Subject: Mobile scissor-lift welding table

We need a scissor-lift welding table on wheels for our fabrication shops, about 1,000 a year. Our welders work bent over low tables or on trestles, and the height is wrong for most jobs.

The work surface must be 1200 x 800 mm, to match our fixed tables. It must take our system 28 clamps and stops: 28 mm holes (+0.2) on a 100 mm grid with one more in the middle of each square, and a row at 100 mm along all four sides. It should go down to 520 mm or lower and up to 950 mm or higher. Workpieces weigh up to 250 kg, spread over the top, with clamps and stops on top of that. Under this load the surface should sag no more than 1 mm.

One person works it by foot, with no mains or air. Fully loaded, no step should need more than 500 N, and the full rise should take 45 strokes at most. The table must hold its height through a shift. It may come down only while the operator asks for it, and slower than 0.15 m/s. It should refuse to lift more than 400 kg at any height.

One person also pushes it about on a level concrete floor and through 900 mm doorways, so keep it under 130 kg. It must stand firm once parked. People will sit on it: 100 kg on any edge must not tip it or lift the top off its supports.

Expect weld spatter and grinding dust, and some ten lifts a shift. Our fitters must be able to secure the empty top in a raised position before they work underneath.

---

## What the lift has to carry

Clamps and stops on a 250 kg workpiece bring the design load to 300 kg, or 2,943 N. The top, its frame and half the scissor add about 73 kg, so the mechanism raises about 3.66 kN. A scissor is weakest when flat, so the lowest position sizes the ram. The relief valve sets the overload case.

## Choosing the lift

| Choice | Taken | Alternative, and why it loses |
|---|---|---|
| Scissor | One pair of frames, arms 1000 mm between pins | Two stacked pairs with 500 mm arms: at 950 mm high their supports stand 347 mm apart under a 1200 mm top, against 694 mm |
| Drive | Foot pump and hydraulic ram | Ratchet and screw, 4 mm lead: 64° of pedal lifts about 2.6 mm, over 160 strokes for 430 mm, and as many down. Gas springs for 300 kg push an empty top up with 2.9 kN |
| Ram eye | 40 mm above the inner arms' pin line | On the pin line: 16.0 kN at 520 mm high, against 12.3 kN |
| Top | 4 mm sheet on two ribs | Plain 8 mm plate: about 23 kg more even without the ribs, and it still sags nearly 6 mm over the 1030 mm span, skirts ignored |

The arms swing from 13° to 48°, which takes the top from about 460 to 970 mm. Frame pins lie 12 mm off their tubes' middles, so that the arms start steeper; with centred pins the ram would need about 5% more force.

## Ram and pump

With the table down, the top rises 3.72 mm per millimetre of ram. The ram therefore pushes 3.66 × 3.72 = 13.6 kN, or 193 bar on a 30 mm bore. A 25 mm bore would need 277 bar. The stroke is 177 mm. The relief valve is set at 225 bar, or 15.9 kN.

The plunger is 15 mm and its stroke 24.8 mm, which lifts the low table 23 mm. The pedal tilts with the ram. Stops on the base end each step about 7 mm or more above the floor, after 64° when low, 44° at 850 mm and 38° at the top. A step therefore lifts 11 mm at 850 and 9 mm at the top. A 17 mm plunger would save strokes, but the low step would rise from 425 to about 540 N before friction, which is taken to add a seventh. The tread stands 218 mm from the pump shaft; at 199 mm the low step would take 425 × 218 / 199 × 8/7 = 532 N.

Lifting the pedal with the toe pushes a pin that unseats the lowering ball. The oil returns through a 0.45 mm orifice, on a path of its own so that pumping isn't throttled. Springs close the valve when the pedal is let go.

## Arms, tracks and the ram's footing

Each arm is 60 x 30 x 3 tube. At the centre pivot it carries 444 Nm: 444,000 / 5,000 mm³ = 89 MPa at the hole, before axial load. If the table is overloaded to the relief setting at mid-height, this grows 1.7 times.

The rollers run inside the frame rails, away from spatter, with their axles in an 18 mm slot. A person on a corner tends to lift the opposite roller, and the slot holds its axle down. A 32 mm opening at the slot's inner end, beyond the rollers' travel, lets the 30 mm roller in after welding. Near the outer end it would let a lifted roller rise up to 12 mm with the table low.

The lift ends at 970 mm for the sake of the rails. At 1060 mm the upper ones would reach 469 mm past their rollers and, as plain tubes, droop about 1.2 mm at the ends. At 970 mm they reach 354 mm and would droop 1.2 × (354 / 469)² = 0.7 mm, while plain base rails would bend under the rollers and tilt the top about 0.5 mm more. An 8 x 25 mm bar welded along each rail raises its second moment of area from about 20 to 44 cm⁴, so that this end sinks (0.7 + 0.5) / 2 = 0.6 mm. The upper bars stand between two rows of holes and arch over the tip of the lock pin.

The ram's foot pushes outward on the middle of the base's end tube while the scissor hinges, 190 mm outside the foot's two plates, pull inward. At 225 bar that is 1.33 kNm. The tube alone would see about 215 MPa from this at its weakest section; a 50 x 30 bar plug-welded inside brings it to about 115 MPa.

## A flat top full of holes

The ribs are 10 x 60 mm. Each sags 0.55 mm under half the load. They run between two rows of holes with 6 mm to spare on each side, so they cover none. Four posts carry the corners. The holes are cut at 28.1 mm. An 80 µm powder coat would close them to 27.94 mm, so the top is phosphated.

## Pieces, materials and processes

| Pieces | Material | Process and what it asks |
|---|---|---|
| Top | S235 | Laser, four bends, welded corners; holes clear of bends |
| Ribs, posts | S235 | Sawn bar, tapped after welding |
| Rail bars | S235 | Sawn flat bar, two notches; short welds in turn, to keep the tracks straight |
| Rails, arms, end and cross tubes | S355 | Sawn tube, milled or drilled, MAG welded in jigs; stock sections, vents |
| Lugs, cheeks, hinge blocks | S355 | Laser from plate; holes finished before welding and held in line by jig pins |
| Pivot pins, roller axles | 42CrMo4 | Turned, zinc plated |
| Hinge pins, rollers | C45 | Turned, zinc plated |
| Pump block | S355 | Milled and drilled; straight passages, plugged; lapped valve seats |
| Cylinder | S355 | Turned and honed; plain noses centre it |
| Head, piston, barrel | Ductile iron | Turned |
| Ram | C45 | Turned, ground, hard-chromed |
| Plunger | 16MnCr5 | Turned, case-hardened, ground, chromed |
| Pump shaft, rocker | 42CrMo4, bought tempered | Turned or milled; keyway |
| Pedal arms | 42CrMo4 | Laser |

Bought parts include the castors, lined bushes, seals, wipers, balls, the needle roller that drives the plunger, screws, tube caps and a 10 mm ball lock pin. The castors carry 150 kg each, against 420 / 4 = 105 kg with the load spread on a level floor. One pedal on each locks wheel and swivel.

## Putting it together

1. Weld and coat the base, upper frame and scissor frames.
2. Build the hydraulic unit: valves and pump into the block, head and piston onto the ram, then cylinder, reservoir and ram. Fill it under vacuum.
3. Press in the bushes and join the scissor frames, with shims to suit the welded widths.
4. Put the rollers into the rails. Join scissor and upper frame upside down, so that the rollers line up with their slots, then set both on the base.
5. Fit hinge pins, axles and castors, then the hydraulic unit and pedal.
6. Press in the caps and screw down the top.

## Check against the brief

| Target | Verdict |
|---|---|
| 1200 x 800 mm, system 28 | Met: 173 holes in the top, 12 or 8 in each side |
| 520 mm or lower to 950 mm or higher | Met: about 458 to 969 mm |
| 250 kg plus clamps | Met by calculation for 300 kg: 193 bar of the relief valve's 225, and 89 MPa before axial load in arms that yield at 355; proof load to be tested |
| Sag up to 1 mm | Not shown: at full height the rails let one end sink 0.6 mm, and the ribs add 0.55 mm at mid-length. The lowest point, 0.6 of the way to that end, is 0.6 × 0.6 + 0.52 = 0.9 mm down before the sheet, end tubes and arms bend. Their share has to be worked out; past 1 mm, the ribs must be thicker |
| Step up to 500 N | Open until friction is measured: with the table down, up to 425 N before it and 425 × 8/7 = 486 N if it adds a seventh; at 850 mm, 300 and about 345 N. Over 500 N, the tread must stand further out |
| 45 strokes | Met: 38, about 40 loaded |
| Holds height for a shift | To be tested |
| Down only on request, under 0.15 m/s | Held pedal: met. Speed about 0.12 m/s (0.159 mm² × 0.7 × 209 m/s of oil), to be tested |
| Refuses over 400 kg | Met only when low, about 360 kg. Missed at 850 mm, where the ram has more leverage: about 540 kg. The relief setting must fall as the table rises, to 225 × 473 / 613 = 174 bar at 850 mm; the link for this has to be worked out |
| Under 130 kg | Met as modelled: the pieces add up to about 119.7 kg. The bellows, the ram's shield and the relief valve's link must fit into the other 10 kg |
| 900 mm doorway | Met: 800 mm, with the castors swivelling under the top |
| 100 kg on an edge | Tipping met: the long edge tips at 119.7 × 236 / 164 = 172 kg, wheels turned inward. Lifting met: the slots hold the axles down at every height |
| Secured for service | Met: the lock pin, moved into a roller track, stops the empty top at about 950 mm |
| Parked firmly | Four total-lock castors stop rolling and swivelling; rocking and slip under a side push to be tested |
| Pushed by one person | About 0.03 × 420 × 9.81 = 124 N loaded, at 3% rolling resistance; starting push to be tested |
| Spatter and dust | Missed at the ram: spatter can fall on it through the top's holes. A shield over it has to be designed |
| Ten lifts a shift | Open: the buyer must name the years of service, then weld fatigue and seal wear can be worked out |
| 1,000 a year | Jigs and stock sections suit it; welding and machining hours have to be worked out |

Weak spots:
- Heavy work must be spread, so both long skirts are laser-marked "250 kg, spread over the top". About 245 kg over the outer row of holes can tip the table.
- The arms pass 13 mm apart without a guard. Slow lowering under a held pedal is the only protection for hands. A spatter-proof bellows round the scissor must keep them out, yet leave the lock pin in reach. How it is fixed, and how it folds into the 119 mm between the base's rail bars and the lowered upper frame, has to be worked out. The model that follows has neither the bellows, nor the ram's shield, nor the relief valve's link; all three hold up its release.
- The first loaded strokes take most of a person's weight.

design.py (build123d, millimetres) builds the pieces and their assembly, and ends with product, the parts list, where each made piece names the folder of its shop programs. Its other words: bodies: what moves as one, the first standing still; joins: how the copies of a body hold; joints: a tree, each at 0 in the pose drawn; stops: copies that meet at the end of a range; loops: pins that close a linkage; followers: pushed along until they touch; springs: their two ends; order: each copy with the way it comes from, and how far; show: about six seconds of the product at work; along: threaded on before the wire is fixed; carries: the load of its use; yearly: how many are made in a year; spec: the ratings, loads, sizes and flows of such a product; turn: leaves its place by turning; aside: pushed off its place meanwhile; unit: two parts of one bought reducer or screw; fills: oil, gas, sand, potting or vacuum in a vessel, not drawn. Part 1 of 2:

FILE: design.py
"""Mobile scissor-lift welding table, 1200 x 800, for 300 kg. Pumping the pedal raises it; lifting the pedal lowers it."""
from math import asin, atan2, cos, degrees, pi, radians, sin, sqrt

from build123d import *


# ---- Top
TOP_L, TOP_W, TOP_T, SKIRT, BEND_R, CORNER_GAP = 1200, 800, 4, 64, 4, 0.3
LOW, HEIGHT, HIGH = 460, 850, 970
CLAMP_D, PITCH = 28.1, 100  # weld table system 28: holes 28 +0.2
STOP_D, STOP_X, STOP_Y = 8, (-420, -120, 120, 420), (-280, -130, 130, 280)
RIB_T, RIB_L, RIB_Y = 10, 1100, 125
RIB_SCREWS = [167 * i for i in range(-3, 4)]
POST_D, POST_H = 16, SKIRT - TOP_T
SIDES = (-1, 1)
POSTS = [(i * 530, j * 286) for i in SIDES for j in SIDES]
TOP_SCREWS = [(x, s * RIB_Y) for s in SIDES for x in RIB_SCREWS] + POSTS

# ---- Base and upper frame; the upper frame is a narrower base, upside down
RAIL, LIGHT, HEAVY = (30, 60, 3, 4.5), (40, 60, 3, 4.5), (40, 60, 5, 6)  # tubes: width, height, wall, corner radius
BASE_END, CORE, CORE_R = (40, 60, 4, 6), (320, 30, 50), 1.5  # a bar inside the hinge tube shares the ram's thrust
PLUG_WELD_D, PLUG_WELDS = 20, (-140, -80, 80, 140)
TUBE_W, TUBE_H, WALL, END_W = *RAIL[:3], HEAVY[0]
RAIL_L, BASE_W, UPPER_W, CAP_T = 1030, 640, 606, 4
BASE_RAIL_Y, UPPER_RAIL_Y, END_X = 295, 280, (RAIL_L + END_W) / 2
BASE_Z, UPPER_Z = 160, HEIGHT - SKIRT - TUBE_H / 2
PIN_OFF = 12  # hinges, pivots and axles lie this far off the middle of their tubes
SLOT_W, SLOT_X, KEYHOLE_D, KEYHOLE = 18, (130, 486), 32, (130, -8)  # the keyhole lies beyond the rollers' travel
END_HOLE_D, END_HOLES = 20, (-8, 24)
GRIP_W, GRIP_OUT, GRIP_H, GRIP_T, GRIP_R, GRIP_UP = 110, 38, 32, 2, 8, 7
PLATE_T, CHEEK_Y, CHEEK_DROP = 8, 31, 78
PROP_D, PROP_X, PARK_X = 10, 225, -100  # for service the prop pin is moved into the track and stops the top at 950
RAIL_BAR, BAR_ARCH_D, UPPER_BAR_Y = (1000, 8, 25), 24, 275  # the upper bars stand between two rows of clamp holes

# ---- Scissor
ARM, ARM_TIP, NOSE_R, TAPER_L = 1000, 18, 14, 100
HINGE_X, OUTER_Y, INNER_Y = -492, 225, 182
OUTER_CROSS, INNER_CROSS = (330, 760), 920  # inner cross tube
EYE_AT, EYE_UP, BEAM_AT, LUG_Y = 352, 40, 440, 8.5  # the ram eye stands over the inner arms, for leverage when low
PIN_D, PLAY, END_PLAY, BUSH_D, BUSH_L, SHORT_BUSH, SLEEVE_D, PROUD = 16, 0.05, 0.5, 18, 20, 15, 24, 5
LUG_D = PIN_D + 0.2  # pin holes that are drilled before welding and held in line by the jig
PIN_HEAD, PIN_TIP, CLIP = (21, 3), 4, (12, 23, 1.3)  # DIN 6799: groove, outside, thickness
ROLLER_D, ROLLER_W = 30, BUSH_L  # kept on their axles by the rails' walls
AXLE_SLEEVE_D, AXLE_PROUD, AXLE_GRIP, SET_AT, SET_GROOVE = 28, 16, 6, 6, (14, 7)  # a set screw holds each axle at its inner end
THRUST_T, BIG_WASHER = 1.5, (9, 28, 3)
SIDE_SHIM = (PIN_D, 22, 1.5)  # chosen from 0 to 3 thick to suit the welded frames' widths
PIVOT_GAP = THRUST_T + SIDE_SHIM[2] + END_PLAY
PIVOT_SLEEVE = (OUTER_Y - INNER_Y + TUBE_W - PIVOT_GAP) / 2 + PROUD
PIVOT_PIN = 2 * PIVOT_SLEEVE + PIVOT_GAP + END_PLAY
INNER_FACE, OUTER_FACE = INNER_Y - TUBE_W / 2, OUTER_Y - TUBE_W / 2
LOWER_REACH = BASE_RAIL_Y - ROLLER_W / 2 - INNER_FACE + AXLE_PROUD  # from a sleeve's inner end to its roller
UPPER_REACH = UPPER_RAIL_Y - ROLLER_W / 2 - OUTER_FACE + AXLE_PROUD
SLEEVE_SHORT = 7  # a roller's sleeve ends this far before the roller
ARM_HOLES = (0, LUG_D), (ARM / 2, SLEEVE_D + 0.2), (ARM, AXLE_SLEEVE_D + 0.2)
PIN_Z, TOP_PIN_Z = BASE_Z - PIN_OFF, UPPER_Z + PIN_OFF

# ---- Hydraulic unit: z along the ram, x toward the pump, z = 0 at the foot pin
FOOT_X, FOOT_OFF, FOOT_PIN = -484, 16, 2 * (CHEEK_Y + PLATE_T) + 0.2
BODY_D, TANK_D, BORE_D, CYLINDER_D, ROD_D, CYLINDER_M, FINE = 60, 56, 30, 38, 25, 36, 1.5
BLOCK_BACK, UNDER_Z, STEP_Z, BLOCK_Z, NECK_Z, SPIGOT_Z, SPIGOT_D, TANK_RING_AT = -34, -15, 20, 38, 58, 78, TANK_D - 0.3, 6
HEAD_Z, HEAD_RIM, EYE_FLAT = 289, 9, 68
FLOOR_Z, REGISTER_D, REGISTER_PLAY, SEAL_AT, SEAL_LAND, TAP_END = 54, 34, 0.04, 3.5, 6, 8.5  # the cylinder's socket
FOOT_NOSE, FOOT_END, HEAD_NOSE, HEAD_END, FLATS = 13, 30, 7, 27, (36, 16, 42)  # the cylinder's ends; flats: across, long, at
PISTON_L, STUD_M, STUD_L, PILOT, PISTON_RING_AT, PISTON_NOSE, PISTON_SPANNER = 30, 12, 21, (14, 5), 8, 2, (4, 16)
PISTON_RECESS = (23, 1)
HEAD_THREAD, HEAD_SOCKET, ROD_RING_AT, ROD_WIPER = 16, 24, 10, (ROD_D, 32, 5)
EYE_W, EYE_TIP, FILL_Y, VENT_D, BREATHER = 12, 15, 22, 3, (8, 6)
GROOVES = {1.5: (1.15, 2), 2.5: (2, 3.1), 3: (2.4, 4)}  # O-ring cord: depth and width of its groove
# Pump
PUMP_X, SHAFT_X, BULGE_R, PLUNGER_D, PLUNGER_BORE, PLUNGER_FLOOR, PLUNGER_OUT, FLANGE = 34, 12, 19, 15, 12.5, 4, 1.5, (20, 2.5)
BARREL_M, COLLAR_D, COLLAR_T, BARREL_L, BARREL_NOSE, SPANNER, RING_SEAT = 28, 35, 5, 23, (26, 6), (3, 29), (32, 2)
BARREL_TAP, PLUNGER_RING_AT, PLUNGER_WIPER, SPRING_TOP = 16.5, 7, (PLUNGER_D, 21, 3), 34
CRANK, CRANK_REST = 24, -45  # the crank starts steep, where the tread's lever is shortest
HUB_R, FORK_R, TAIL, TAIL_R, CAM_ROLLER, CAM_SEAT = 13, 7, 16, 5, (8.01, 24, 15), 7.98  # the roller's pin is 8 m6
SHAFT_D, SHAFT_PLAY, SHAFT_BUSH, SQUARE, KEY, EAR_R, EAR_Y, DOWEL, DOWEL_Y = 18, 0.06, (24, 12), 13, (6, 36), 17, 18.5, (6, 20), -10
# Valves. The pump draws past the inlet ball and delivers past the holding ball over it. The lowering ball has
# a bore and a return passage of its own, so that only oil on its way back passes the throttle.
CHECK_X, INLET_Z, INLET_SEAT, HOLD_Z, HOLD_SEAT, RETAINER_Z, BALL_D, HOLD_BALL = 10, 20, 4.5, 35, 7, 47, 6, 9
VALVE_X, LOWER_Z, SMALL_SEAT, THROTTLE_Z, THROTTLE_D, RELIEF_Y = -2, 23, 2.5, 45, 0.45, 5.5
BAND = 0.2  # width of a seat
SUCTION_Y, RETURN_X, SUCTION_Z, PRESSURE_Z, PORT_D, PASSAGE_D, PLUG_D, PLUG_SEAT = 20, -22.5, 15, 28, 4, 4.8, 6, 6.5
RELEASE_D, RELEASE_TOP, RELEASE_RING_AT, GUIDE_TOP, STEM_D, STEM_TOP, NEEDLE_D = 6, 7, 2, 19, 3, 15.5, 1.8
WAIST, WAIST_D, KEEPER_Y, KEEPER, LEAD_IN = 4, 3.5, 8.1, (4.3, 12, 1), 0.6
RATED_BAR, RELIEF_BAR, SHIM = 193, 225, (4, 8, 0.5)  # 300 kg needs 193 bar when low and 137 at 850; 0.1 of shim is 10 bar
# Pedal: the tread and the elbow are measured from the pump shaft. Before friction, 300 kg takes a step of 425 N at most when low
# and 300 N at 850; a stroke lifts 23 when low and 11 at 850.
PEDAL_Y, PEDAL_W, PEDAL_T, PEDAL_HUB, TREAD_D, TREAD, ELBOW = 54, 21, 6, 16, 22, (-200, 86), (-64, -46)
# The pedal tilts with the unit, so its stops stand on the base: they end each stroke with the tread clear of the floor,
# after 64 degrees when low, 44 at 850 and 38 at the top.
PRESS, LIFT = 64, 10
PEDAL_STOP, PEDAL_STOP_D, PEDAL_STOP_L, HEEL_L, HEEL_UP = (40, -34), 14, 32, 64, 4  # from the foot pin
SPACER = (18.2, 22, 23)

# ---- Castors: 100 wheel, top plate with holes at 80 x 60
CASTOR_H, CASTOR_HOLES, WHEEL_D, TRAIL, BRAKE_AT, BRAKE_OFF = BASE_Z - TUBE_H / 2, (80, 60), 100, 34, (87, 102), 65
CASTOR_X, CASTOR_Y, CROWN_Z = END_X - CASTOR_HOLES[0] / 2, 270, CASTOR_H - 14
CASTORS = [(-1, -1, -55), (-1, 1, -55), (1, 1, -55), (1, -1, -45)]  # corner and heading
BRAKES = (0, 0, 0, BRAKE_OFF)
STUDS = [(i * (CASTOR_X + a * CASTOR_HOLES[0] / 2), j * (CASTOR_Y + b * CASTOR_HOLES[1] / 2))
         for i, j, _ in CASTORS for a, b in ((1, -1), (1, 1), (-1, 1))]  # in the three holes that lie under the frame


def linkage(height):
    """The arms' slope, the unit's slope and its length from foot pin to eye at a table height."""
    a = asin((TOP_PIN_Z + height - HEIGHT - PIN_Z) / ARM)
    dx = HINGE_X - FOOT_X + EYE_AT * cos(a) + EYE_UP * sin(a)
    dz = (ARM - EYE_AT) * sin(a) + EYE_UP * cos(a)
    length = sqrt(dx**2 + dz**2 - FOOT_OFF**2)
    return degrees(a), degrees(atan2(dz, dx) + atan2(FOOT_OFF, length)), length


def seated(ball, hole):
    """Height of a ball's centre over the edge that it lies in."""
    return sqrt(ball**2 - hole**2) / 2


def seat_depth(ball, port):
    return seated(ball, port) - seated(ball, port + 2 * BAND)


SWING, TILT, EYE_Z = linkage(HEIGHT)
SHUT = int(linkage(LOW)[2])
STROKE, RISEN = round(linkage(HIGH)[2] - SHUT), EYE_Z - SHUT
ROD_L = SHUT - FLOOR_Z - PISTON_L  # from the piston to the eye
STOP_Z = FLOOR_Z + PISTON_L + STROKE
CYLINDER_L, TANK_L, HEAD_L = STOP_Z - 2.5 - FLOOR_Z, HEAD_Z - HEAD_RIM - NECK_Z, HEAD_Z - STOP_Z + HEAD_SOCKET
PUMP_STROKE = round(CRANK * (sin(radians(CRANK_REST + PRESS)) - sin(radians(CRANK_REST))), 1)
BARREL_Z = UNDER_Z - COLLAR_T
PLUNGER_Z, PLUNGER_L = BARREL_Z - PLUNGER_OUT - PUMP_STROKE, PUMP_STROKE + PLUNGER_OUT + BARREL_L + FLANGE[1]
CHAMBER_Z = PLUNGER_Z + PLUNGER_L + PUMP_STROKE + 1
PUMP_BORES = [(PLUNGER_BORE + 0.5, SPRING_TOP), (FLANGE[0] + 1, CHAMBER_Z), (BARREL_M - FINE, BARREL_Z + BARREL_L + 1),
              (RING_SEAT[0], UNDER_Z + RING_SEAT[1])]
SHAFT_Z = round(PLUNGER_Z - CAM_ROLLER[1] / 2 - CRANK * sin(radians(CRANK_REST)), 2)
FORK_W, FORK_ROOT = CAM_ROLLER[2] + 0.4, CRANK - CAM_ROLLER[1] / 2 - 1.5
TO_STOP = Vector(PEDAL_STOP).rotate(Axis.Z, 90 - linkage(LOW)[1]) - Vector(FOOT_OFF + SHAFT_X, SHAFT_Z)  # from the shaft, when low
HEEL = degrees(atan2(TO_STOP.Y, TO_STOP.X) - asin((HEEL_UP + PEDAL_STOP_D / 2) / TO_STOP.length)) - PRESS + TILT - 90
RELEASE_Z = round(SHAFT_Z + HUB_R + 0.1, 2)
RELEASE_LIFT = round(TAIL * sin(radians(LIFT)) - (HUB_R - TAIL_R) * (1 - cos(radians(LIFT))) - 0.1, 2)
DOWEL_Z = round(RELEASE_Z + RELEASE_LIFT, 2)  # a dowel stops the lifted pedal
INLET_AT, HOLD_AT = INLET_Z + seated(BALL_D, INLET_SEAT + 2 * BAND), HOLD_Z + seated(HOLD_BALL, HOLD_SEAT + 2 * BAND)
LOWER_AT, RELIEF_AT = (edge + seated(BALL_D, SMALL_SEAT + 2 * BAND) for edge in (LOWER_Z, RELIEF_Y))
NEEDLE_Z, RELIEF_PLUG_Y = round(LOWER_AT - BALL_D / 2 - 1.2, 1), BODY_D / 2 - 7
# Seats: centre of the edge, the way that it faces, ball, port
SEATS = [((CHECK_X, 0, INLET_Z), (0, 0, 1), BALL_D, INLET_SEAT), ((CHECK_X, 0, HOLD_Z), (0, 0, 1), HOLD_BALL, HOLD_SEAT),
         ((VALVE_X, 0, LOWER_Z), (0, 0, 1), BALL_D, SMALL_SEAT), ((CHECK_X, RELIEF_Y, PRESSURE_Z), (0, 1, 0), BALL_D, SMALL_SEAT)]
INLET_SPRING_Z = HOLD_AT - seated(HOLD_BALL, 4.4)  # the inlet spring stands between the two balls
# Springs: wire, outside, active coils, free length, fitted length. The valves open at 0.1 and 0.2 bar,
# so that the pump clears itself of air with the table down.
SPRINGS = {"Return spring": (1.7, 12, 24, 103.5, SPRING_TOP - PLUNGER_Z - PLUNGER_FLOOR),
           "Release spring": (0.8, 5.4, 7, 15.5, GUIDE_TOP - RELEASE_TOP),
           "Inlet spring": (0.3, 5, 10, 12, round(INLET_SPRING_Z - INLET_AT - seated(BALL_D, 4.4), 2)),
           "Holding spring": (0.5, 8.5, 3, 9, round(RETAINER_Z - HOLD_AT - seated(HOLD_BALL, 7.5), 2)),
           "Lowering spring": (0.6, 5.6, 10, 22, round(THROTTLE_Z - LOWER_AT - seated(BALL_D, 4.4), 2)),
           "Relief spring": (1.5, 7.5, 4, 14.6, round(RELIEF_PLUG_Y - SHIM[2] - RELIEF_AT - seated(BALL_D, 4.5), 2))}


# ---- Features
def rod(d, z0, z1, mode=Mode.ADD, at=(0, 0), plane=Plane.XY):
    """A round from z0 to z1 along the plane's normal, in the part that is being built."""
    with Locations(plane), Locations((*at, (z0 + z1) / 2)):
        Cylinder(d / 2, abs(z1 - z0), mode=mode)


def bore(d, z0, z1, at=(0, 0), plane=Plane.XY):
    rod(d, z0, z1, Mode.SUBTRACT, at, plane)


def countersink(d, width, depth, plane):
    """A cone at the mouth of a hole of d; the plane lies in the mouth and faces out."""
    with Locations(plane):
        Cone(d / 2, d / 2 + width, depth, align=(Align.CENTER, Align.CENTER, Align.MAX), mode=Mode.SUBTRACT)


COARSE = {4: 0.7, 5: 0.8, 6: 1, 8: 1.25, 12: 1.75}


def tapped(m, z, depth, at=(0, 0)):
    """A blind thread from z, drilled three pitches deeper; a negative depth goes down."""
    bore(m, z, z + depth, at)
    bore(round(m - COARSE[m], 1), z, z + depth + (3 if depth > 0 else -3) * COARSE[m], at)


def groove(inner, outer, z, width):
    add(make_ring(inner, outer, width).moved(Pos(0, 0, z)), mode=Mode.SUBTRACT)


def ring_groove(sealed_d, cord, z, inside=False):
    """An O-ring groove about z, against a bore or (inside) a rod of sealed_d."""
    depth, width = GROOVES[cord]
    groove(*((sealed_d - 1, sealed_d + 2 * depth) if inside else (sealed_d - 2 * depth, sealed_d + 1)), z - width / 2, width)


def rims(part, d, *heights):
    """The round edges of one diameter at these heights."""
    return [e for e in part.edges().filter_by(GeomType.CIRCLE)
            if abs(2 * e.radius - d) < 0.01 and any(abs(e.arc_center.Z - z) < 0.01 for z in heights)]


def lead_in(part, d, z, width):
    """A long chamfer for a seal to ride over, on the end face at z."""
    end = min(part.faces().filter_by(Axis.Z), key=lambda f: abs(f.center().Z - z))
    chamfer(rims(end, d, z), width, 3 * width, reference=end)


def corners(sketch, *points):
    return [sketch.vertices().sort_by_distance((*p, 0))[0] for p in points]


def make_ring(inner, outer, length):
    with BuildPart() as p:
        rod(outer, 0, length)
        bore(inner, 0, length)
    return p.part


def make_tube(section, length):
    w, h, wall, r = section
    with BuildPart() as p:
        with BuildSketch(Plane.YZ):
            RectangleRounded(w, h, r)
            RectangleRounded(w - 2 * wall, h - 2 * wall, r - wall, mode=Mode.SUBTRACT)
        extrude(amount=length / 2, both=True)
    return p.part


# ---- Top and frames
def make_top():  # both long skirts are laser-marked "250 kg, spread over the top"; the marking is not drawn
    edge = BEND_R + TOP_T
    with BuildPart() as p:
        with BuildSketch():
            Rectangle(TOP_L - 2 * edge, TOP_W - 2 * edge)
            for fewer in (0, 1):
                with GridLocations(PITCH, PITCH, TOP_L // PITCH - fewer, TOP_W // PITCH - fewer):
                    Circle(CLAMP_D / 2, mode=Mode.SUBTRACT)
        extrude(amount=-TOP_T)
        with Locations(*TOP_SCREWS):
            CounterSinkHole(5.5 / 2, 11.2 / 2, TOP_T, 90)
        for turn, length, width, stops in [(a, TOP_L, TOP_W, STOP_X) for a in (0, 180)] + [(a, TOP_W, TOP_L, STOP_Y) for a in (90, 270)]:
            with BuildSketch(Plane.YZ.rotated((0, 0, turn))):  # the bend stops short of the corner
                with Locations((edge - width / 2, -edge)):
                    Circle(edge)
                    Circle(BEND_R, mode=Mode.SUBTRACT)
                    Rectangle(edge, edge, align=(Align.MAX, Align.MIN), mode=Mode.INTERSECT)
            extrude(amount=length / 2 - edge, both=True)
            with BuildSketch(Plane.XZ.rotated((0, 0, turn)).offset(width / 2)):  # skirts meet edge to edge for the corner weld
                with Locations((0, -edge)):
                    Rectangle(length - 2 * (TOP_T + CORNER_GAP), SKIRT - edge, align=(Align.CENTER, Align.MAX))
                with Locations((0, -SKIRT / 2)):
                    with GridLocations(PITCH, 0, length // PITCH, 1):
                        Circle(CLAMP_D / 2, mode=Mode.SUBTRACT)
                    with Locations(*[(x, 0) for x in stops]):
                        Circle(STOP_D / 2, mode=Mode.SUBTRACT)
            extrude(amount=-TOP_T)
    return p.part


def make_rib():
    with BuildPart() as p:
        Box(RIB_L, RIB_T, POST_H)
        for x in RIB_SCREWS:
            tapped(5, POST_H / 2, -12, (x, 0))
    return p.part


def make_post():
    with BuildPart() as p:
        rod(POST_D, 0, POST_H)
        tapped(5, POST_H, -12)
    return p.part


def make_rail(side):
    """The rail on the -y or +y side. The roller enters at the keyhole and its pin runs in the slot."""
    with BuildPart() as p:
        add(make_tube(RAIL, RAIL_L))
        with BuildSketch(Plane.XZ):
            with Locations((sum(SLOT_X) / 2, -PIN_OFF)):
                SlotCenterToCenter(SLOT_X[1] - SLOT_X[0], SLOT_W)
            with Locations(KEYHOLE):
                Circle(KEYHOLE_D / 2)
        extrude(amount=side * TUBE_W, mode=Mode.SUBTRACT)
    return p.part


def make_prop_rail():
    with BuildPart() as p:
        add(make_rail(-1))
        for x in PROP_X, PARK_X:
            bore(PROP_D + 0.2, -TUBE_H, TUBE_H, (x, 0))
    return p.part


def make_rail_bar():
    """Stiffens a rail; arched over both places of the prop pin, so that one piece serves all four rails."""
    with BuildPart() as p:
        Box(*RAIL_BAR, align=(Align.CENTER, Align.CENTER, Align.MIN))
        for x in PROP_X, PARK_X:
            bore(BAR_ARCH_D, -RAIL_BAR[1], RAIL_BAR[1], (x, 0), Plane.XZ)
    return p.part


def make_base_hinge_tube():
    with BuildPart() as p:
        add(make_tube(BASE_END, BASE_W))
        for x in END_HOLES:
            bore(END_HOLE_D, -END_W, 0, (x, 0), Plane.XZ)
        for x in PLUG_WELDS:
            bore(PLUG_WELD_D, 0, END_W, (x, 0), Plane.XZ)
    return p.part


def make_core_bar():
    with BuildPart() as p:
        Box(*CORE)
        fillet(p.edges().filter_by(Axis.X), CORE_R)
    return p.part


def make_cross_tube(section, length):
    with BuildPart() as p:
        add(make_tube(section, length))
        bore(4, 0, END_W, (length / 4, 0), Plane.XZ)  # vent for welding
    return p.part


def make_grip():
    with BuildPart() as p:
        with BuildSketch(Plane.XZ):
            RectangleRounded(2 * GRIP_OUT, GRIP_H, GRIP_R + GRIP_T)
            RectangleRounded(2 * (GRIP_OUT - GRIP_T), GRIP_H - 2 * GRIP_T, GRIP_R, mode=Mode.SUBTRACT)
            Rectangle(GRIP_OUT, GRIP_H, align=(Align.MIN, Align.CENTER), mode=Mode.SUBTRACT)
        extrude(amount=GRIP_W / 2, both=True)
    return p.part


def make_hinge_block():
    back, eye, shoulder = -RAIL_L / 2 - HINGE_X, 16, (-9, 32)
    with BuildPart() as p:
        with BuildSketch() as s:
            Polygon((back, -eye), (eye, -eye), (eye, eye), (shoulder[0], eye), shoulder, (back, shoulder[1]), align=None)
            fillet(corners(s, (eye, -eye), (eye, eye)), 15)
            fillet(corners(s, shoulder, (shoulder[0], eye)), 4)
            Circle(BUSH_D / 2, mode=Mode.SUBTRACT)
        extrude(amount=BUSH_L)
    return p.part


def make_cheek():
    """Carries the foot pin and a pedal stop, and wraps under the end tube; the pump shaft swings in its mouth."""
    inner, under = -RAIL_L / 2 - FOOT_X, CASTOR_H - PIN_Z
    outer, (x, z) = inner - END_W, PEDAL_STOP
    with BuildPart() as p:
        with BuildSketch() as s:
            mouth = [(-12, -CHEEK_DROP), (-12, -68), (-40, -60), (-40, -32), (19, -32)]
            lobe = [(x - 6, z - 12), (x + 12, z - 12), (x + 12, z + 5), (18, -4)]
            Polygon((inner, 28), (inner, under), (outer, under), (outer, -CHEEK_DROP), *mouth, *lobe, (18, 28), align=None)
            fillet(corners(s, (outer, -CHEEK_DROP)), 42)
            fillet(corners(s, (18, 28)), 22)
            fillet(corners(s, *mouth[2:], *lobe[:3]), 11)
            fillet(corners(s, *mouth[:2], lobe[3]), 4)
            Circle(LUG_D / 2, mode=Mode.SUBTRACT)
            with Locations(PEDAL_STOP):
                Circle(PEDAL_STOP_D / 2, mode=Mode.SUBTRACT)
        extrude(amount=PLATE_T)
    return p.part


# ---- Scissor
def nose_sketch():
    """What is milled off an arm's hinge end: the side walls are left as a fork over the hinge block."""
    top, bottom = TUBE_H / 2 - PIN_OFF, -TUBE_H / 2 - PIN_OFF
    with BuildSketch() as s:
        edge = [(22, top + 18), (22, NOSE_R), (-NOSE_R, NOSE_R), (-NOSE_R, -11), (TAPER_L, bottom + WALL), (TAPER_L, bottom - 18)]
        Polygon(*edge[::-1], (-36, top + 18), (-36, bottom - 18), align=None)
        fillet(corners(s, edge[2], edge[3]), 13)
        fillet(corners(s, edge[1], edge[4]), 9)
    return s.sketch


def make_arm():
    with BuildPart() as p:
        add(make_tube(RAIL, NOSE_R + ARM + ARM_TIP).moved(Pos((ARM + ARM_TIP - NOSE_R) / 2, 0, -PIN_OFF)))
        with BuildSketch(Plane.XZ):
            add(nose_sketch())
            for x, d in ARM_HOLES:
                with Locations((x, 0)):
                    Circle(d / 2)
        extrude(amount=TUBE_W, both=True, mode=Mode.SUBTRACT)
    return p.part


def make_ram_lug():
    """Forked over the beam"""
    beam, drop = BEAM_AT - EYE_AT, EYE_UP - PIN_OFF
    with BuildPart() as p:
        with BuildSketch() as s:
            Polygon((-16, -20), (beam - 8, drop - 33), (beam - 8, drop + 28), (beam - 30, drop + 28), (-16, 8), align=None)
            fillet(corners(s, (-16, -20), (-16, 8)), 15)
            with Locations((beam, drop)):
                RectangleRounded(TUBE_H, END_W + 0.4, 4, mode=Mode.SUBTRACT)
            Circle(LUG_D / 2, mode=Mode.SUBTRACT)
        extrude(amount=PLATE_T)
    return p.part


def make_clevis_pin(grip):
    """A headed pin with a groove for its clip."""
    d, end = PIN_D - PLAY, grip + END_PLAY + PIN_TIP
    with BuildPart() as p:
        rod(PIN_HEAD[0], -PIN_HEAD[1], 0)
        rod(d, 0, end)
        chamfer(rims(p, d, end), 0.5)
        groove(CLIP[0], PIN_D, grip + END_PLAY, CLIP[2] + 0.05)
    return p.part


def make_axle_sleeve(reach):
    with BuildPart() as p:
        add(make_ring(PIN_D, AXLE_SLEEVE_D, reach - SLEEVE_SHORT))
        bore(6, 0, AXLE_SLEEVE_D, (0, SET_AT), Plane.YZ)
    return p.part


def make_axle(reach):
    with BuildPart() as p:
        rod(PIN_D - PLAY, -AXLE_GRIP, reach + ROLLER_W)
        chamfer(p.edges().filter_by(GeomType.CIRCLE), 1.5)
        groove(SET_GROOVE[0], PIN_D, SET_AT - SET_GROOVE[1] / 2, SET_GROOVE[1])
    return p.part


def make_tapped_pin(length, m):
    """The washers are drawn tight on the pin's ends and leave the joint free."""
    with BuildPart() as p:
        rod(PIN_D - PLAY, 0, length)
        chamfer(p.edges().filter_by(GeomType.CIRCLE), 0.5)
        tapped(m, 0, 16)
        tapped(m, length, -16)
    return p.part


def make_roller():
    with BuildPart() as p:
        add(make_ring(BUSH_D, ROLLER_D, ROLLER_W))
        chamfer(rims(p, ROLLER_D, 0, ROLLER_W), 0.5)
    return p.part


# ---- Hydraulic unit
def block_plan(lower):
    """The pump block from above: square round the foot pin, drop-shaped over it."""
    r, tip = BODY_D / 2, PUMP_X + BULGE_R
    with BuildSketch() as s:
        if lower:
            Polygon((BLOCK_BACK, -r), (PUMP_X, -r), (tip, -15), (tip, 15), (PUMP_X, r), (BLOCK_BACK, r), align=None)
            fillet(s.vertices(), 6)
        else:
            a = asin((r - BULGE_R) / PUMP_X)
            nose = (r - tip * sin(a)) / cos(a)
            outline = [(BLOCK_BACK, -r), (r * (1 - cos(a)) / sin(a), -r), (tip, -nose), (tip, nose), (CHECK_X + 16, r), (BLOCK_BACK, r)]
            Polygon(*outline, align=None)  # the rear side stays flat for the relief plug
            for corner, radius in zip(outline, (22, r, 10, 10, 10, 22)):
                fillet(corners(s, corner), radius)
    return s.sketch


def make_pump_block():
    top, rear = SPIGOT_Z, BODY_D / 2
    with BuildPart() as p:
        with BuildSketch(Plane.XY.offset(UNDER_Z)):
            add(block_plan(lower=True))
        extrude(amount=STEP_Z - UNDER_Z)
        with BuildSketch(Plane.XY.offset(STEP_Z)):
            add(block_plan(lower=False))
        extrude(amount=BLOCK_Z - STEP_Z)
        rod(BODY_D, BLOCK_Z, NECK_Z)
        rod(SPIGOT_D, NECK_Z, top)
        chamfer(rims(p, SPIGOT_D, top), 0.5)
        ring_groove(TANK_D, 2.5, NECK_Z + TANK_RING_AT)
        # ears for the pump shaft, and the seat of the foot pin's bushes
        with BuildSketch(Plane.XZ.offset(EAR_Y), Plane.XZ.offset(-BODY_D / 2)) as s:
            with Locations((SHAFT_X, UNDER_Z)):
                Rectangle(2 * EAR_R, UNDER_Z - SHAFT_Z + EAR_R, align=(Align.CENTER, Align.MAX))
            chamfer(s.vertices().group_by(Axis.Y)[0], 8)
        extrude(amount=BODY_D / 2 - EAR_Y)
        bore(SHAFT_BUSH[0], -BODY_D, BODY_D, (SHAFT_X, SHAFT_Z), Plane.XZ)
        bore(BUSH_D, -BODY_D, BODY_D, (-FOOT_OFF, 0), Plane.XZ)
        # socket of the cylinder, whose nose is sealed by an O-ring and lands on the floor
        for d, z in (CYLINDER_M, TAP_END), (CYLINDER_M - FINE, SEAL_LAND), (REGISTER_D, 0):
            bore(d, FLOOR_Z + z, top)
        ring_groove(REGISTER_D, 1.5, FLOOR_Z + SEAL_AT, inside=True)
        # pump chamber, and the seat of the barrel's O-ring
        for d, z in PUMP_BORES + [(BARREL_M, UNDER_Z + BARREL_TAP)]:
            bore(d, UNDER_Z, z, (PUMP_X, 0))
        # holding and inlet valves
        for d, z in (12, RETAINER_Z - 4), (10.2, HOLD_Z), (HOLD_SEAT, INLET_Z), (INLET_SEAT, SUCTION_Z):
            bore(d, z, FLOOR_Z, (CHECK_X, 0))
        # lowering valve: throttle and seat from above, the release pin's guide from below
        for d, z in (8, THROTTLE_Z - 3), (7, LOWER_Z), (SMALL_SEAT, GUIDE_TOP):
            bore(d, z, FLOOR_Z, (VALVE_X, 0))
        bore(RELEASE_D, UNDER_Z, GUIDE_TOP, (VALVE_X, 0))
        countersink(RELEASE_D, LEAD_IN, LEAD_IN * sqrt(3), Plane((VALVE_X, 0, UNDER_Z), z_dir=(0, 0, -1)))
        tapped(4, UNDER_Z, 9, (VALVE_X, KEEPER_Y))
        bore(DOWEL[0], UNDER_Z, DOWEL_Z + DOWEL[1], (VALVE_X, DOWEL_Y))
        # suction and return passages from the reservoir, pressure passage from the pump, and their plugs
        for at in (CHECK_X, SUCTION_Y), (RETURN_X, 0):
            bore(PASSAGE_D, SUCTION_Z, top, at)
            bore(PLUG_D, top - PLUG_SEAT, top, at)
        for d, y in (PASSAGE_D + 0.2, -4), (PLUG_D, rear - PLUG_SEAT):
            bore(d, y, rear, (SUCTION_Z, CHECK_X), Plane.ZX)
        for d, x in (PASSAGE_D + 0.2, VALVE_X), (PLUG_D, BLOCK_BACK + PLUG_SEAT):
            bore(d, BLOCK_BACK, x, (0, SUCTION_Z), Plane.YZ)
        for d, x in (PORT_D, CHECK_X), (PLUG_D, PUMP_X + BULGE_R - PLUG_SEAT):
            bore(d, x, PUMP_X + BULGE_R, (0, PRESSURE_Z), Plane.YZ)
        # relief valve, which spills into the suction passage
        for d, y in (10, RELIEF_PLUG_Y - 3), (9, SUCTION_Y - 5), (8, RELIEF_Y), (SMALL_SEAT, 0):
            bore(d, y, rear, (PRESSURE_Z, CHECK_X), Plane.ZX)
        for at, facing, ball, port in SEATS:
            countersink(port, BAND, seat_depth(ball, port), Plane(at, z_dir=facing))
    return p.part


def make_cylinder():
    """Its plain noses centre it in the block and in the head."""
    nose = REGISTER_D - REGISTER_PLAY
    with BuildPart() as p:
        rod(CYLINDER_M, FOOT_NOSE, CYLINDER_L - HEAD_NOSE)
        chamfer(p.edges().filter_by(GeomType.CIRCLE), 1)
        rod(nose, 0, CYLINDER_L)
        for z in 0, CYLINDER_L:
            lead_in(p, nose, z, 0.5)
        rod(CYLINDER_D, FOOT_END, CYLINDER_L - HEAD_END)
        bore(BORE_D, 0, CYLINDER_L)
        lead_in(p, BORE_D, CYLINDER_L, 0.8)
        with Locations(*[(0, s * (FLATS[0] + CYLINDER_D) / 2, FLATS[2]) for s in SIDES]):
            Box(CYLINDER_D, CYLINDER_D, FLATS[1], mode=Mode.SUBTRACT)
    return p.part


def make_reservoir():
    with BuildPart() as p:
        add(make_ring(TANK_D, BODY_D, TANK_L))
        chamfer(rims(p, TANK_D, 0, TANK_L), 0.8)
        chamfer(rims(p, BODY_D, 0, TANK_L), 0.4)
    return p.part


def make_head():
    rim = HEAD_L - HEAD_RIM
    with BuildPart() as p:
        rod(SPIGOT_D, 0, rim)
        rod(BODY_D, rim, HEAD_L)
        chamfer(rims(p, SPIGOT_D, 0) + rims(p, BODY_D, HEAD_L), 1)
        for d, z in (CYLINDER_M, HEAD_THREAD), (REGISTER_D, HEAD_SOCKET), (ROD_D + 0.08, HEAD_L):
            bore(d, 0, z)
        bore(ROD_WIPER[1], HEAD_L - ROD_WIPER[2], HEAD_L)
        bore(VENT_D, -BODY_D, 0, (0, HEAD_SOCKET - 2), Plane.XZ)  # vents the rod side, over the cylinder's end, into the filler hole
        ring_groove(TANK_D, 2.5, rim - TANK_RING_AT)
        ring_groove(ROD_D, 2.5, HEAD_L - ROD_RING_AT, inside=True)
        for d, depth in (BREATHER[0], BREATHER[1] + 2), (BREATHER[0] - 1, BREATHER[1] + 4), (5, HEAD_L):  # filler
            bore(d, HEAD_L - depth, HEAD_L, (0, FILL_Y))
        for s in SIDES:  # for a pin spanner
            bore(5, HEAD_L - 5, HEAD_L, (s * FILL_Y, 0))
    return p.part


def make_piston():
    """Its pilot centres it on the ram."""
    with BuildPart() as p:
        rod(BORE_D - 0.08, 0, PISTON_L)
        rod(PILOT[0] - 0.03, PISTON_L, PISTON_L + PILOT[1])
        rod(STUD_M, PISTON_L, PISTON_L + STUD_L)
        chamfer(rims(p, BORE_D - 0.08, PISTON_L) + rims(p, PILOT[0] - 0.03, PISTON_L + PILOT[1]), 0.5)
        chamfer(rims(p, BORE_D - 0.08, 0), PISTON_NOSE)
        bore(PISTON_RECESS[0], 0, PISTON_RECESS[1])  # recess and nose let oil under the bottomed piston
        chamfer(rims(p, STUD_M, PISTON_L + STUD_L), 1.2)
        groove(STUD_M - 2.6, STUD_M + 0.5, PISTON_L + PILOT[1], 4)
        ring_groove(BORE_D, 3, PISTON_RING_AT)
        for s in SIDES:
            bore(PISTON_SPANNER[0], 0, 5, (0, s * PISTON_SPANNER[1] / 2))
    return p.part


def make_ram():
    with BuildPart() as p:
        rod(ROD_D, 0, ROD_L + EYE_TIP)
        chamfer(rims(p, ROD_D, ROD_L + EYE_TIP), 1.5)
        lead_in(p, ROD_D, 0, 1.2)  # the head goes on from this end
        tapped(STUD_M, 0, STUD_L + 5)
        bore(PILOT[0], 0, PILOT[1] + 1)
        chamfer(rims(p, PILOT[0], 0), 0.5)
        with Locations(*[(0, s * (EYE_W + ROD_D) / 2, ROD_L) for s in SIDES]):
            Box(ROD_D, ROD_D, 2 * EYE_FLAT, mode=Mode.SUBTRACT)
        bore(BUSH_D, -ROD_D, ROD_D, (0, ROD_L), Plane.XZ)
    return p.part


def make_barrel():
    with BuildPart() as p:
        rod(COLLAR_D, 0, COLLAR_T)
        rod(BARREL_M, COLLAR_T, BARREL_L - BARREL_NOSE[1])
        chamfer(rims(p, BARREL_M, BARREL_L - BARREL_NOSE[1]), 1)
        rod(BARREL_NOSE[0], COLLAR_T, BARREL_L)
        groove(BARREL_M - 2.2, BARREL_M + 1, COLLAR_T, 3)
        bore(PLUNGER_D, 0, BARREL_L)
        chamfer(rims(p, PLUNGER_D, BARREL_L), 0.5)
        bore(PLUNGER_WIPER[1], 0, PLUNGER_WIPER[2])
        ring_groove(PLUNGER_D, 2.5, PLUNGER_RING_AT, inside=True)
        for s in SIDES:
            bore(SPANNER[0], 0, SPANNER[0], (0, s * SPANNER[1] / 2))
    return p.part


def make_plunger():
    with BuildPart() as p:
        rod(PLUNGER_D - 0.04, 0, PLUNGER_L)
        chamfer(rims(p, PLUNGER_D - 0.04, 0), 0.8)
        rod(FLANGE[0], PLUNGER_L - FLANGE[1], PLUNGER_L)
        bore(PLUNGER_BORE, PLUNGER_FLOOR, PLUNGER_L)
    return p.part


def make_rocker():
    """The roller in its fork drives the plunger when the pedal is pressed, its tail the release pin when the pedal is lifted."""
    with BuildPart() as p:
        with BuildSketch():
            Circle(HUB_R)
            with Locations((-CRANK / 2, 0)):
                SlotCenterToCenter(CRANK, 2 * FORK_R)
            with Locations(Rot(0, 0, 180 - CRANK_REST) * Pos(-TAIL / 2, HUB_R - TAIL_R)):
                SlotCenterToCenter(TAIL, 2 * TAIL_R)
            offset(amount=9)
            offset(amount=-9)  # rounds the hollows for the cutter
            Circle(SHAFT_D / 2, mode=Mode.SUBTRACT)
            Rectangle(SHAFT_D / 2 + 2.8, KEY[0], align=(Align.MIN, Align.CENTER), mode=Mode.SUBTRACT)  # DIN 6885 keyway
        extrude(amount=EAR_Y - 0.25, both=True)
        bore(CAM_SEAT, -EAR_Y, EAR_Y, (-CRANK, 0))
        with Locations((-FORK_ROOT - CRANK / 2, 0)):
            Box(CRANK, 3 * HUB_R, FORK_W, mode=Mode.SUBTRACT)
    return p.part


def make_pump_shaft():
    end = PEDAL_Y + PEDAL_T - 0.5
    with BuildPart() as p:
        rod(SHAFT_D - SHAFT_PLAY, -end, end)
        with BuildSketch(Plane.XY.offset(PEDAL_Y), Plane.XY.offset(-PEDAL_Y - PEDAL_T)):
            Circle(SHAFT_D)
            RectangleRounded(SQUARE, SQUARE, 1.5, mode=Mode.SUBTRACT)
        extrude(amount=PEDAL_T, mode=Mode.SUBTRACT)
        with BuildSketch(Plane.YZ.offset(SHAFT_D / 2 - 3.5)):  # DIN 6885 keyway
            SlotOverall(KEY[1], KEY[0], rotation=90)
        extrude(amount=KEY[0], mode=Mode.SUBTRACT)
        for s in SIDES:
            tapped(6, s * end, -s * 16)
    return p.part


def make_release_pin():
    """The keeper washer lies in its waist and stops it both ways."""
    with BuildPart() as p:
        rod(RELEASE_D - 0.04, RELEASE_Z, RELEASE_TOP)
        rod(STEM_D, RELEASE_TOP, STEM_TOP)
        rod(NEEDLE_D, STEM_TOP, NEEDLE_Z)
        groove(WAIST_D, RELEASE_D, UNDER_Z - WAIST, WAIST)
        ring_groove(RELEASE_D, 1.5, RELEASE_RING_AT)
    return p.part


def make_pedal_arm():
    with BuildPart() as p:
        with BuildSketch():
            with BuildLine():
                FilletPolyline((0, 0), ELBOW, TREAD, radius=22)
                offset(amount=PEDAL_W / 2)
            make_face()
            Circle(PEDAL_HUB)
            with Locations(Rot(0, 0, HEEL)):  # the heel rises against the stop
                Polygon((0, HEEL_UP), (0, 1 - PEDAL_HUB), (HEEL_L - 4, -8), (HEEL_L, -4), (HEEL_L, HEEL_UP), align=None)
            with Locations(TREAD):
                Circle(TREAD_D / 2 + 1)
                Circle(9 / 2, mode=Mode.SUBTRACT)
            RectangleRounded(SQUARE + 0.2, SQUARE + 0.2, 1, rotation=TILT + CRANK_REST, mode=Mode.SUBTRACT)
        extrude(amount=PEDAL_T)
    return p.part


def make_tread():
    with BuildPart() as p:
        rod(TREAD_D, -PEDAL_Y, PEDAL_Y)
        for s in SIDES:
            tapped(8, s * PEDAL_Y, -s * 20)
    return p.part


def make_spring(name):
    wire, outer, _, _, fitted = SPRINGS[name]
    return make_ring(outer - 2 * wire, outer, fitted)


# ---- Bought parts
def make_screw(kind, m, length, head, high, key):
    with BuildPart() as p:
        if kind == "countersunk":
            Cone(m / 2, head / 2, high, align=(Align.CENTER, Align.CENTER, Align.MAX))
        else:
            rod(head, 0, high)
            fillet(rims(p, head, high), 0.85 * high if kind == "button" else 0.1 * high)
        rod(m, -length, 0)
        if key:
            with BuildSketch(p.faces().sort_by(Axis.Z)[-1]):
                RegularPolygon(key / 2, 6, major_radius=False)
            extrude(amount=-0.55 * high, mode=Mode.SUBTRACT)
    return p.part


def make_set_screw(m, length):
    with BuildPart() as p:
        rod(m, -length, 0)
        chamfer(rims(p, m, -length), 0.1 * m)
        with BuildSketch():
            RegularPolygon(m / 4, 6, major_radius=False)
        extrude(amount=-m / 2, mode=Mode.SUBTRACT)
    return p.part


def make_flange_nut():
    with BuildPart() as p:
        with BuildSketch():
            RegularPolygon(13 / 2, 6, major_radius=False)
        extrude(amount=8)
        rod(17.9, 0, 1.2)
        bore(8, 0, 8)
    return p.part


def make_clip(seat, outer, thick):
    with BuildPart() as p:
        with BuildSketch():
            Circle(outer / 2)
            Circle(seat / 2, mode=Mode.SUBTRACT)
            Rectangle(outer, 0.85 * seat, align=(Align.MIN, Align.CENTER), mode=Mode.SUBTRACT)
        extrude(amount=thick)
    return p.part


def make_o_ring(inner, cord):
    with BuildPart() as p:
        Torus((inner + cord) / 2, cord / 2)
    return p.part


def make_ball(d):
    with BuildPart() as p:
        Sphere(d / 2)
    return p.part


def make_key():
    with BuildPart() as p:
        with BuildSketch(Plane.YZ.offset(SHAFT_D / 2 - 3.5)):
            SlotOverall(KEY[1], KEY[0], rotation=90)
        extrude(amount=KEY[0])
    return p.part


def make_dowel(d, length):
    with BuildPart() as p:
        rod(d, 0, length)
    return p.part


def make_hollow_screw(hole, m, length, key, depth):
    """Throttle, retainer and breather; their screens are not drawn"""
    with BuildPart() as p:
        add(make_ring(hole, m, length))
        with BuildSketch(Plane.XY.offset(length)):
            RegularPolygon(key / 2, 6, major_radius=False)
        extrude(amount=-depth, mode=Mode.SUBTRACT)
    return p.part


def make_cam_roller_hub():
    pin, _, width = CAM_ROLLER
    with BuildPart() as p:
        add(make_ring(pin, 19, width))
        groove(12, 20, 0.4, width - 0.8)
    return p.part


def make_prop_pin():
    with BuildPart() as p:
        rod(20, -20, 0)
        fillet(rims(p, 20, -20), 4)
        rod(7, -25, -20)  # button that frees the balls
        rod(PROP_D - 0.06, 0, TUBE_H + 9)
        with Locations(*[(s * 4, 0, TUBE_H + 2) for s in SIDES]):
            Sphere(1.8)
    return p.part


def make_weld_stud():
    with BuildPart() as p:
        rod(8, 0, 15)
        rod(10, 0, 1.5)  # flange and weld collar
    return p.part


def make_cap(section):
    w, h, wall, r = section
    with BuildPart() as p:
        with BuildSketch():
            RectangleRounded(w, h, 2.5)
        extrude(amount=CAP_T)
        fillet(p.edges().group_by(Axis.Z)[-1], 1.5)
        with BuildSketch():
            RectangleRounded(w - 2 * wall, h - 2 * wall, r - wall)
            Rectangle(w - 2 * wall - 4, h - 2 * wall - 4, mode=Mode.SUBTRACT)
        extrude(amount=-14)
    return p.part


def make_castor_plate():
    with BuildPart() as p:
        with BuildSketch(Plane.XY.offset(CASTOR_H)):
            RectangleRounded(100, 82, 10)
            with GridLocations(*CASTOR_HOLES, 2, 2):
                Circle(11 / 2, mode=Mode.SUBTRACT)  # clears the studs' weld collars
        extrude(amount=-3)
        rod(60, CROWN_Z, CASTOR_H - 3)  # ball race
        bore(46, CASTOR_H - 3, CASTOR_H)
        rod(22, CASTOR_H - 3, CASTOR_H)  # kingpin
        fillet(rims(p, 22, CASTOR_H), 2.5)
    return p.part


def make_castor_fork():
    crown, axle = CROWN_Z, (TRAIL, WHEEL_D / 2)
    with BuildPart() as p:
        with BuildSketch(Plane.XZ) as s:
            side = [(-34, crown), (-30, 100), (-4, 62), (TRAIL + 14, 30), (TRAIL + 9, 96), (91, 96), (91, 108), (32, crown)]
            Polygon(*side, align=None)
            for corner, r in (side[2], 60), (side[3], 12), (side[4], 10):
                fillet(corners(s, corner), r)
        extrude(amount=34, both=True)
        with BuildSketch() as s:
            Circle(33)
            Polygon((0, -25), (92, -21), (92, 21), (0, 25), align=None)
            fillet(corners(s, (22, -24), (22, 24)), 20)
        extrude(amount=crown, mode=Mode.INTERSECT)
        bore(60, 0, crown - 8)
        with Locations((0, 0, 52)):
            Box(200, 37, 104, mode=Mode.SUBTRACT)
        with Locations((BRAKE_AT[0] - 6, 0, crown)):  # window for the release tab
            Box(36, 27, 40, mode=Mode.SUBTRACT)
        rod(10, -28, 28, at=axle, plane=Plane.XZ)
        rod(4, -22, 22, at=BRAKE_AT, plane=Plane.XZ)
        for s in SIDES:
            rod(15, s * 17.2, s * 26, at=axle, plane=Plane.XZ)
            rod(6, s * 20, s * 24.5, at=(TRAIL + 10, 106), plane=Plane.XZ)  # rivet of the brake spring
    return p.part


def make_castor_brake():
    with BuildPart() as p:
        rod(9, -13, 13, plane=Plane.XZ)
        for line, half in ([(2, 0), (7, -4), (8, -12), (16, -28)], 18), ([(0, 2), (5, 10), (10, 23)], 13):
            with BuildSketch(Plane.XZ):
                with BuildLine():
                    Polyline(*line)
                    offset(amount=1)
                make_face()
            extrude(amount=half, both=True)
        bore(4.2, -20, 20, plane=Plane.XZ)
    return p.part


def make_castor_wheel():
    with BuildPart() as p:
        rod(WHEEL_D - 16, -16, 16)
        for z in (-16, 10):
            groove(24, WHEEL_D - 26, z, 6)
        fillet(rims(p, WHEEL_D - 26, -10, 10), 5)
        rod(24, -17, 17)
        rod(WHEEL_D - 8, -6, 6)  # the rib that the tyre is moulded round
        bore(10.1, -17, 17)
    return p.part


def make_castor_tyre():
    with BuildPart() as p:
        rod(WHEEL_D, -16, 16)
        fillet(rims(p, WHEEL_D, -16, 16), 7)
        bore(WHEEL_D - 16, -16, 16)
        bore(WHEEL_D - 8, -6, 6)
    return p.part


# ---- Places
def out(side, y):
    """At y from the middle on one side, z pointing outward."""
    return Pos(0, side * y, 0) * Rot(-90 * side, 0, 0)


def upright(side, y, thick):
    """A plate drawn in x and y, stood up with its inner face at y from the middle."""
    return Pos(0, side * (y + thick / 2) + thick / 2, 0) * Rot(90, 0, 0)


BASE, UPPER = Pos(0, 0, BASE_Z), Pos(0, 0, UPPER_Z) * Rot(180, 0, 0)
LOW_HINGE, TOP_HINGE = Pos(HINGE_X, 0, PIN_Z), Pos(HINGE_X, 0, TOP_PIN_Z) * Rot(180, 0, 0)
OUTER, INNER = LOW_HINGE * Rot(0, -SWING, 0), TOP_HINGE * Rot(0, -SWING, 0)
PIVOT, EYE, FOOT = OUTER * Pos(ARM / 2, 0, 0), INNER * Pos(EYE_AT, 0, -EYE_UP), Pos(FOOT_X, 0, PIN_Z)
LOW_AXLE, TOP_AXLE = Pos((INNER * Pos(ARM, 0, 0)).position), Pos((OUTER * Pos(ARM, 0, 0)).position)
UNIT = FOOT * Rot(0, 90 - TILT, 0) * Pos(FOOT_OFF, 0, 0)
SHAFT = UNIT * Pos(SHAFT_X, 0, SHAFT_Z)
PEDAL = Pos(SHAFT.position)
ROCKER = SHAFT * out(-1, 0) * Rot(0, 0, 180 + CRANK_REST)
NOSE = ROCKER * Pos(-CRANK, 0, 0)
RELIEF = UNIT * Pos(CHECK_X, 0, PRESSURE_Z) * out(1, 0)  # z runs out of the relief bore
ROLLERS = [at * out(s, y - ROLLER_W / 2) for at, y in ((LOW_AXLE, BASE_RAIL_Y), (TOP_AXLE, UPPER_RAIL_Y)) for s in SIDES]
FORKS = [Pos(i * CASTOR_X, j * CASTOR_Y, 0) * Rot(0, 0, heading) for i, j, heading in CASTORS]
ACROSS, FLAT, FLIP = Rot(0, 0, 90), Rot(0, 0, 90) * Rot(90, 0, 0), Rot(180, 0, 0)

if __name__ == "__main__":
    arm, block, bush, clip = make_arm(), make_hinge_block(), make_ring(PIN_D, BUSH_D, BUSH_L), make_clip(*CLIP)
    short_bush, big_washer, pin_screw = make_ring(PIN_D, BUSH_D, SHORT_BUSH), make_ring(*BIG_WASHER), make_screw("cap", 8, 16, 13, 8, 6)
    top_screw, fork = make_screw("countersunk", 5, 12, 11.2, 3.1, 3), make_castor_fork()
    hinges = [(LOW_HINGE, s, OUTER_Y) for s in SIDES] + [(TOP_HINGE, -s, INNER_Y) for s in SIDES]
    hinge_pins = [at * out(s, y - TUBE_W / 2) for at, s, y in hinges]
    ram_pin = EYE * out(-1, -LUG_Y - PLATE_T)
    pivots = [PIVOT * out(s, INNER_FACE - PROUD) for s in SIDES]
    sleeves = [at * Pos(0, 0, z) for z in (0, PIVOT_SLEEVE + PIVOT_GAP) for at in pivots]
    pin_ends = [at * end for end in (FLIP, Pos(0, 0, PIVOT_PIN)) for at in pivots]
    shaft_ends = [at * out(s, y) for at, y in ((PEDAL, PEDAL_Y + PEDAL_T), (FOOT, FOOT_PIN / 2)) for s in SIDES]
    frames, studs = ((BASE, BASE_RAIL_Y), (UPPER, UPPER_RAIL_Y)), [Pos(x, y, CASTOR_H) * FLIP for x, y in STUDS]
    wheels = [at * Pos(TRAIL, 0, WHEEL_D / 2) * out(1, 0) for at in FORKS]
    valve, pump, piston = UNIT * Pos(VALVE_X, 0, 0), UNIT * Pos(PUMP_X, 0, 0), UNIT * Pos(0, 0, FLOOR_Z + RISEN)
    check, side_shim = UNIT * Pos(CHECK_X, 0, 0), make_ring(*SIDE_SHIM)
    axles = [at * Pos(0, 0, -reach) for at, reach in zip(ROLLERS, (LOWER_REACH, LOWER_REACH, UPPER_REACH, UPPER_REACH))]
    passages = (Pos(BLOCK_BACK, 0, SUCTION_Z) * Rot(0, 90, 0), Pos(PUMP_X + BULGE_R, 0, PRESSURE_Z) * Rot(0, -90, 0),
                Pos(CHECK_X, BODY_D / 2, SUCTION_Z) * Rot(90, 0, 0))
    assembly = Compound(children=[
        Pos(0, 0, HEIGHT) * make_top(),  # Top-1
        *[Pos(x, y, HEIGHT) * top_screw for x, y in TOP_SCREWS],  # Top screw
        *[Pos(0, s * RIB_Y, HEIGHT - SKIRT + POST_H / 2) * make_rib() for s in SIDES],  # Rib
        *[Pos(x, y, HEIGHT - SKIRT) * make_post() for x, y in POSTS],  # Post
        *[at * Pos(0, y, 0) * make_rail(1) for at, y in frames],  # Left rail
        BASE * Pos(0, -BASE_RAIL_Y, 0) * make_rail(-1),  # Right rail-1
        UPPER * Pos(0, -UPPER_RAIL_Y, 0) * make_prop_rail(),  # Prop rail-1
        *[Pos(0, s * y, z + TUBE_H / 2) * make_rail_bar() for y, z in ((BASE_RAIL_Y, BASE_Z), (UPPER_BAR_Y, UPPER_Z)) for s in SIDES],  # Rail bar

        Pos(PARK_X, UPPER_RAIL_Y, UPPER_Z - TUBE_H / 2) * make_prop_pin(),  # Prop pin-1
        *[UPPER * Pos(s * END_X, 0, 0) * ACROSS * make_tube(LIGHT, UPPER_W) for s in SIDES],  # Upper end tube
        *[UPPER * Pos(i * END_X, 0, 0) * out(-j, UPPER_W / 2) * make_cap(LIGHT) for i in SIDES for j in SIDES],  # Upper cap
        Pos(-END_X - END_W / 2, 0, UPPER_Z + GRIP_UP) * make_grip(),  # Grip-1
        BASE * Pos(-END_X, 0, 0) * ACROSS * make_base_hinge_tube(),  # Base hinge tube-1
        BASE * Pos(-RAIL_L / 2 - BASE_END[2] - CORE[1] / 2, 0, 0) * ACROSS * make_core_bar(),  # Core bar-1
        BASE * Pos(END_X, 0, 0) * ACROSS * make_tube(BASE_END, BASE_W),  # Base end tube-1
        *[BASE * Pos(i * END_X, 0, 0) * out(j, BASE_W / 2) * make_cap(BASE_END) for i in SIDES for j in SIDES],  # Base cap
        *[FOOT * upright(s, CHEEK_Y, PLATE_T) * make_cheek() for s in SIDES],  # Cheek
        *[FOOT * Pos(PEDAL_STOP[0], 0, PEDAL_STOP[1]) * out(s, CHEEK_Y) * make_dowel(PEDAL_STOP_D, PEDAL_STOP_L) for s in SIDES],  # Pedal stop
        *[at * upright(s, y - BUSH_L / 2, BUSH_L) * block for at, s, y in hinges],  # Hinge block
        *[at * out(s, y - BUSH_L / 2) * bush for at, s, y in hinges],  # Hinge bush
        *[at * out(s, y + BUSH_L / 2) * side_shim for at, s, y in hinges],  # Hinge shim
        *[at * make_clevis_pin(TUBE_W) for at in hinge_pins],  # Hinge pin
        *[at * Pos(0, 0, TUBE_W + END_PLAY) * Rot(0, 0, 180) * clip for at in hinge_pins],  # Hinge clip
        *[at * Pos(0, s * y, 0) * arm for at, y in ((OUTER, OUTER_Y), (INNER, -INNER_Y)) for s in SIDES],  # Arm
        *[OUTER * Pos(u, 0, -PIN_OFF) * FLAT * make_cross_tube(LIGHT, 2 * OUTER_FACE) for u in OUTER_CROSS],  # Outer cross tube
        INNER * Pos(INNER_CROSS, 0, -PIN_OFF) * FLAT * make_cross_tube(LIGHT, 2 * INNER_FACE),  # Inner cross tube-1
        INNER * Pos(BEAM_AT, 0, -PIN_OFF) * FLAT * make_cross_tube(HEAVY, 2 * INNER_FACE),  # Ram beam-1
        *[EYE * upright(s, LUG_Y, PLATE_T) * make_ram_lug() for s in SIDES],  # Ram lug
        *[at * make_ring(BUSH_D, SLEEVE_D, PIVOT_SLEEVE) for at in sleeves],  # Pivot sleeve
        *[at * Pos(0, 0, z) * short_bush for at in sleeves for z in (0, PIVOT_SLEEVE - SHORT_BUSH)],  # Pivot bush
        *[at * Pos(0, 0, PIVOT_SLEEVE) * make_ring(PIN_D + 0.2, 30, THRUST_T) for at in pivots],  # Thrust washer
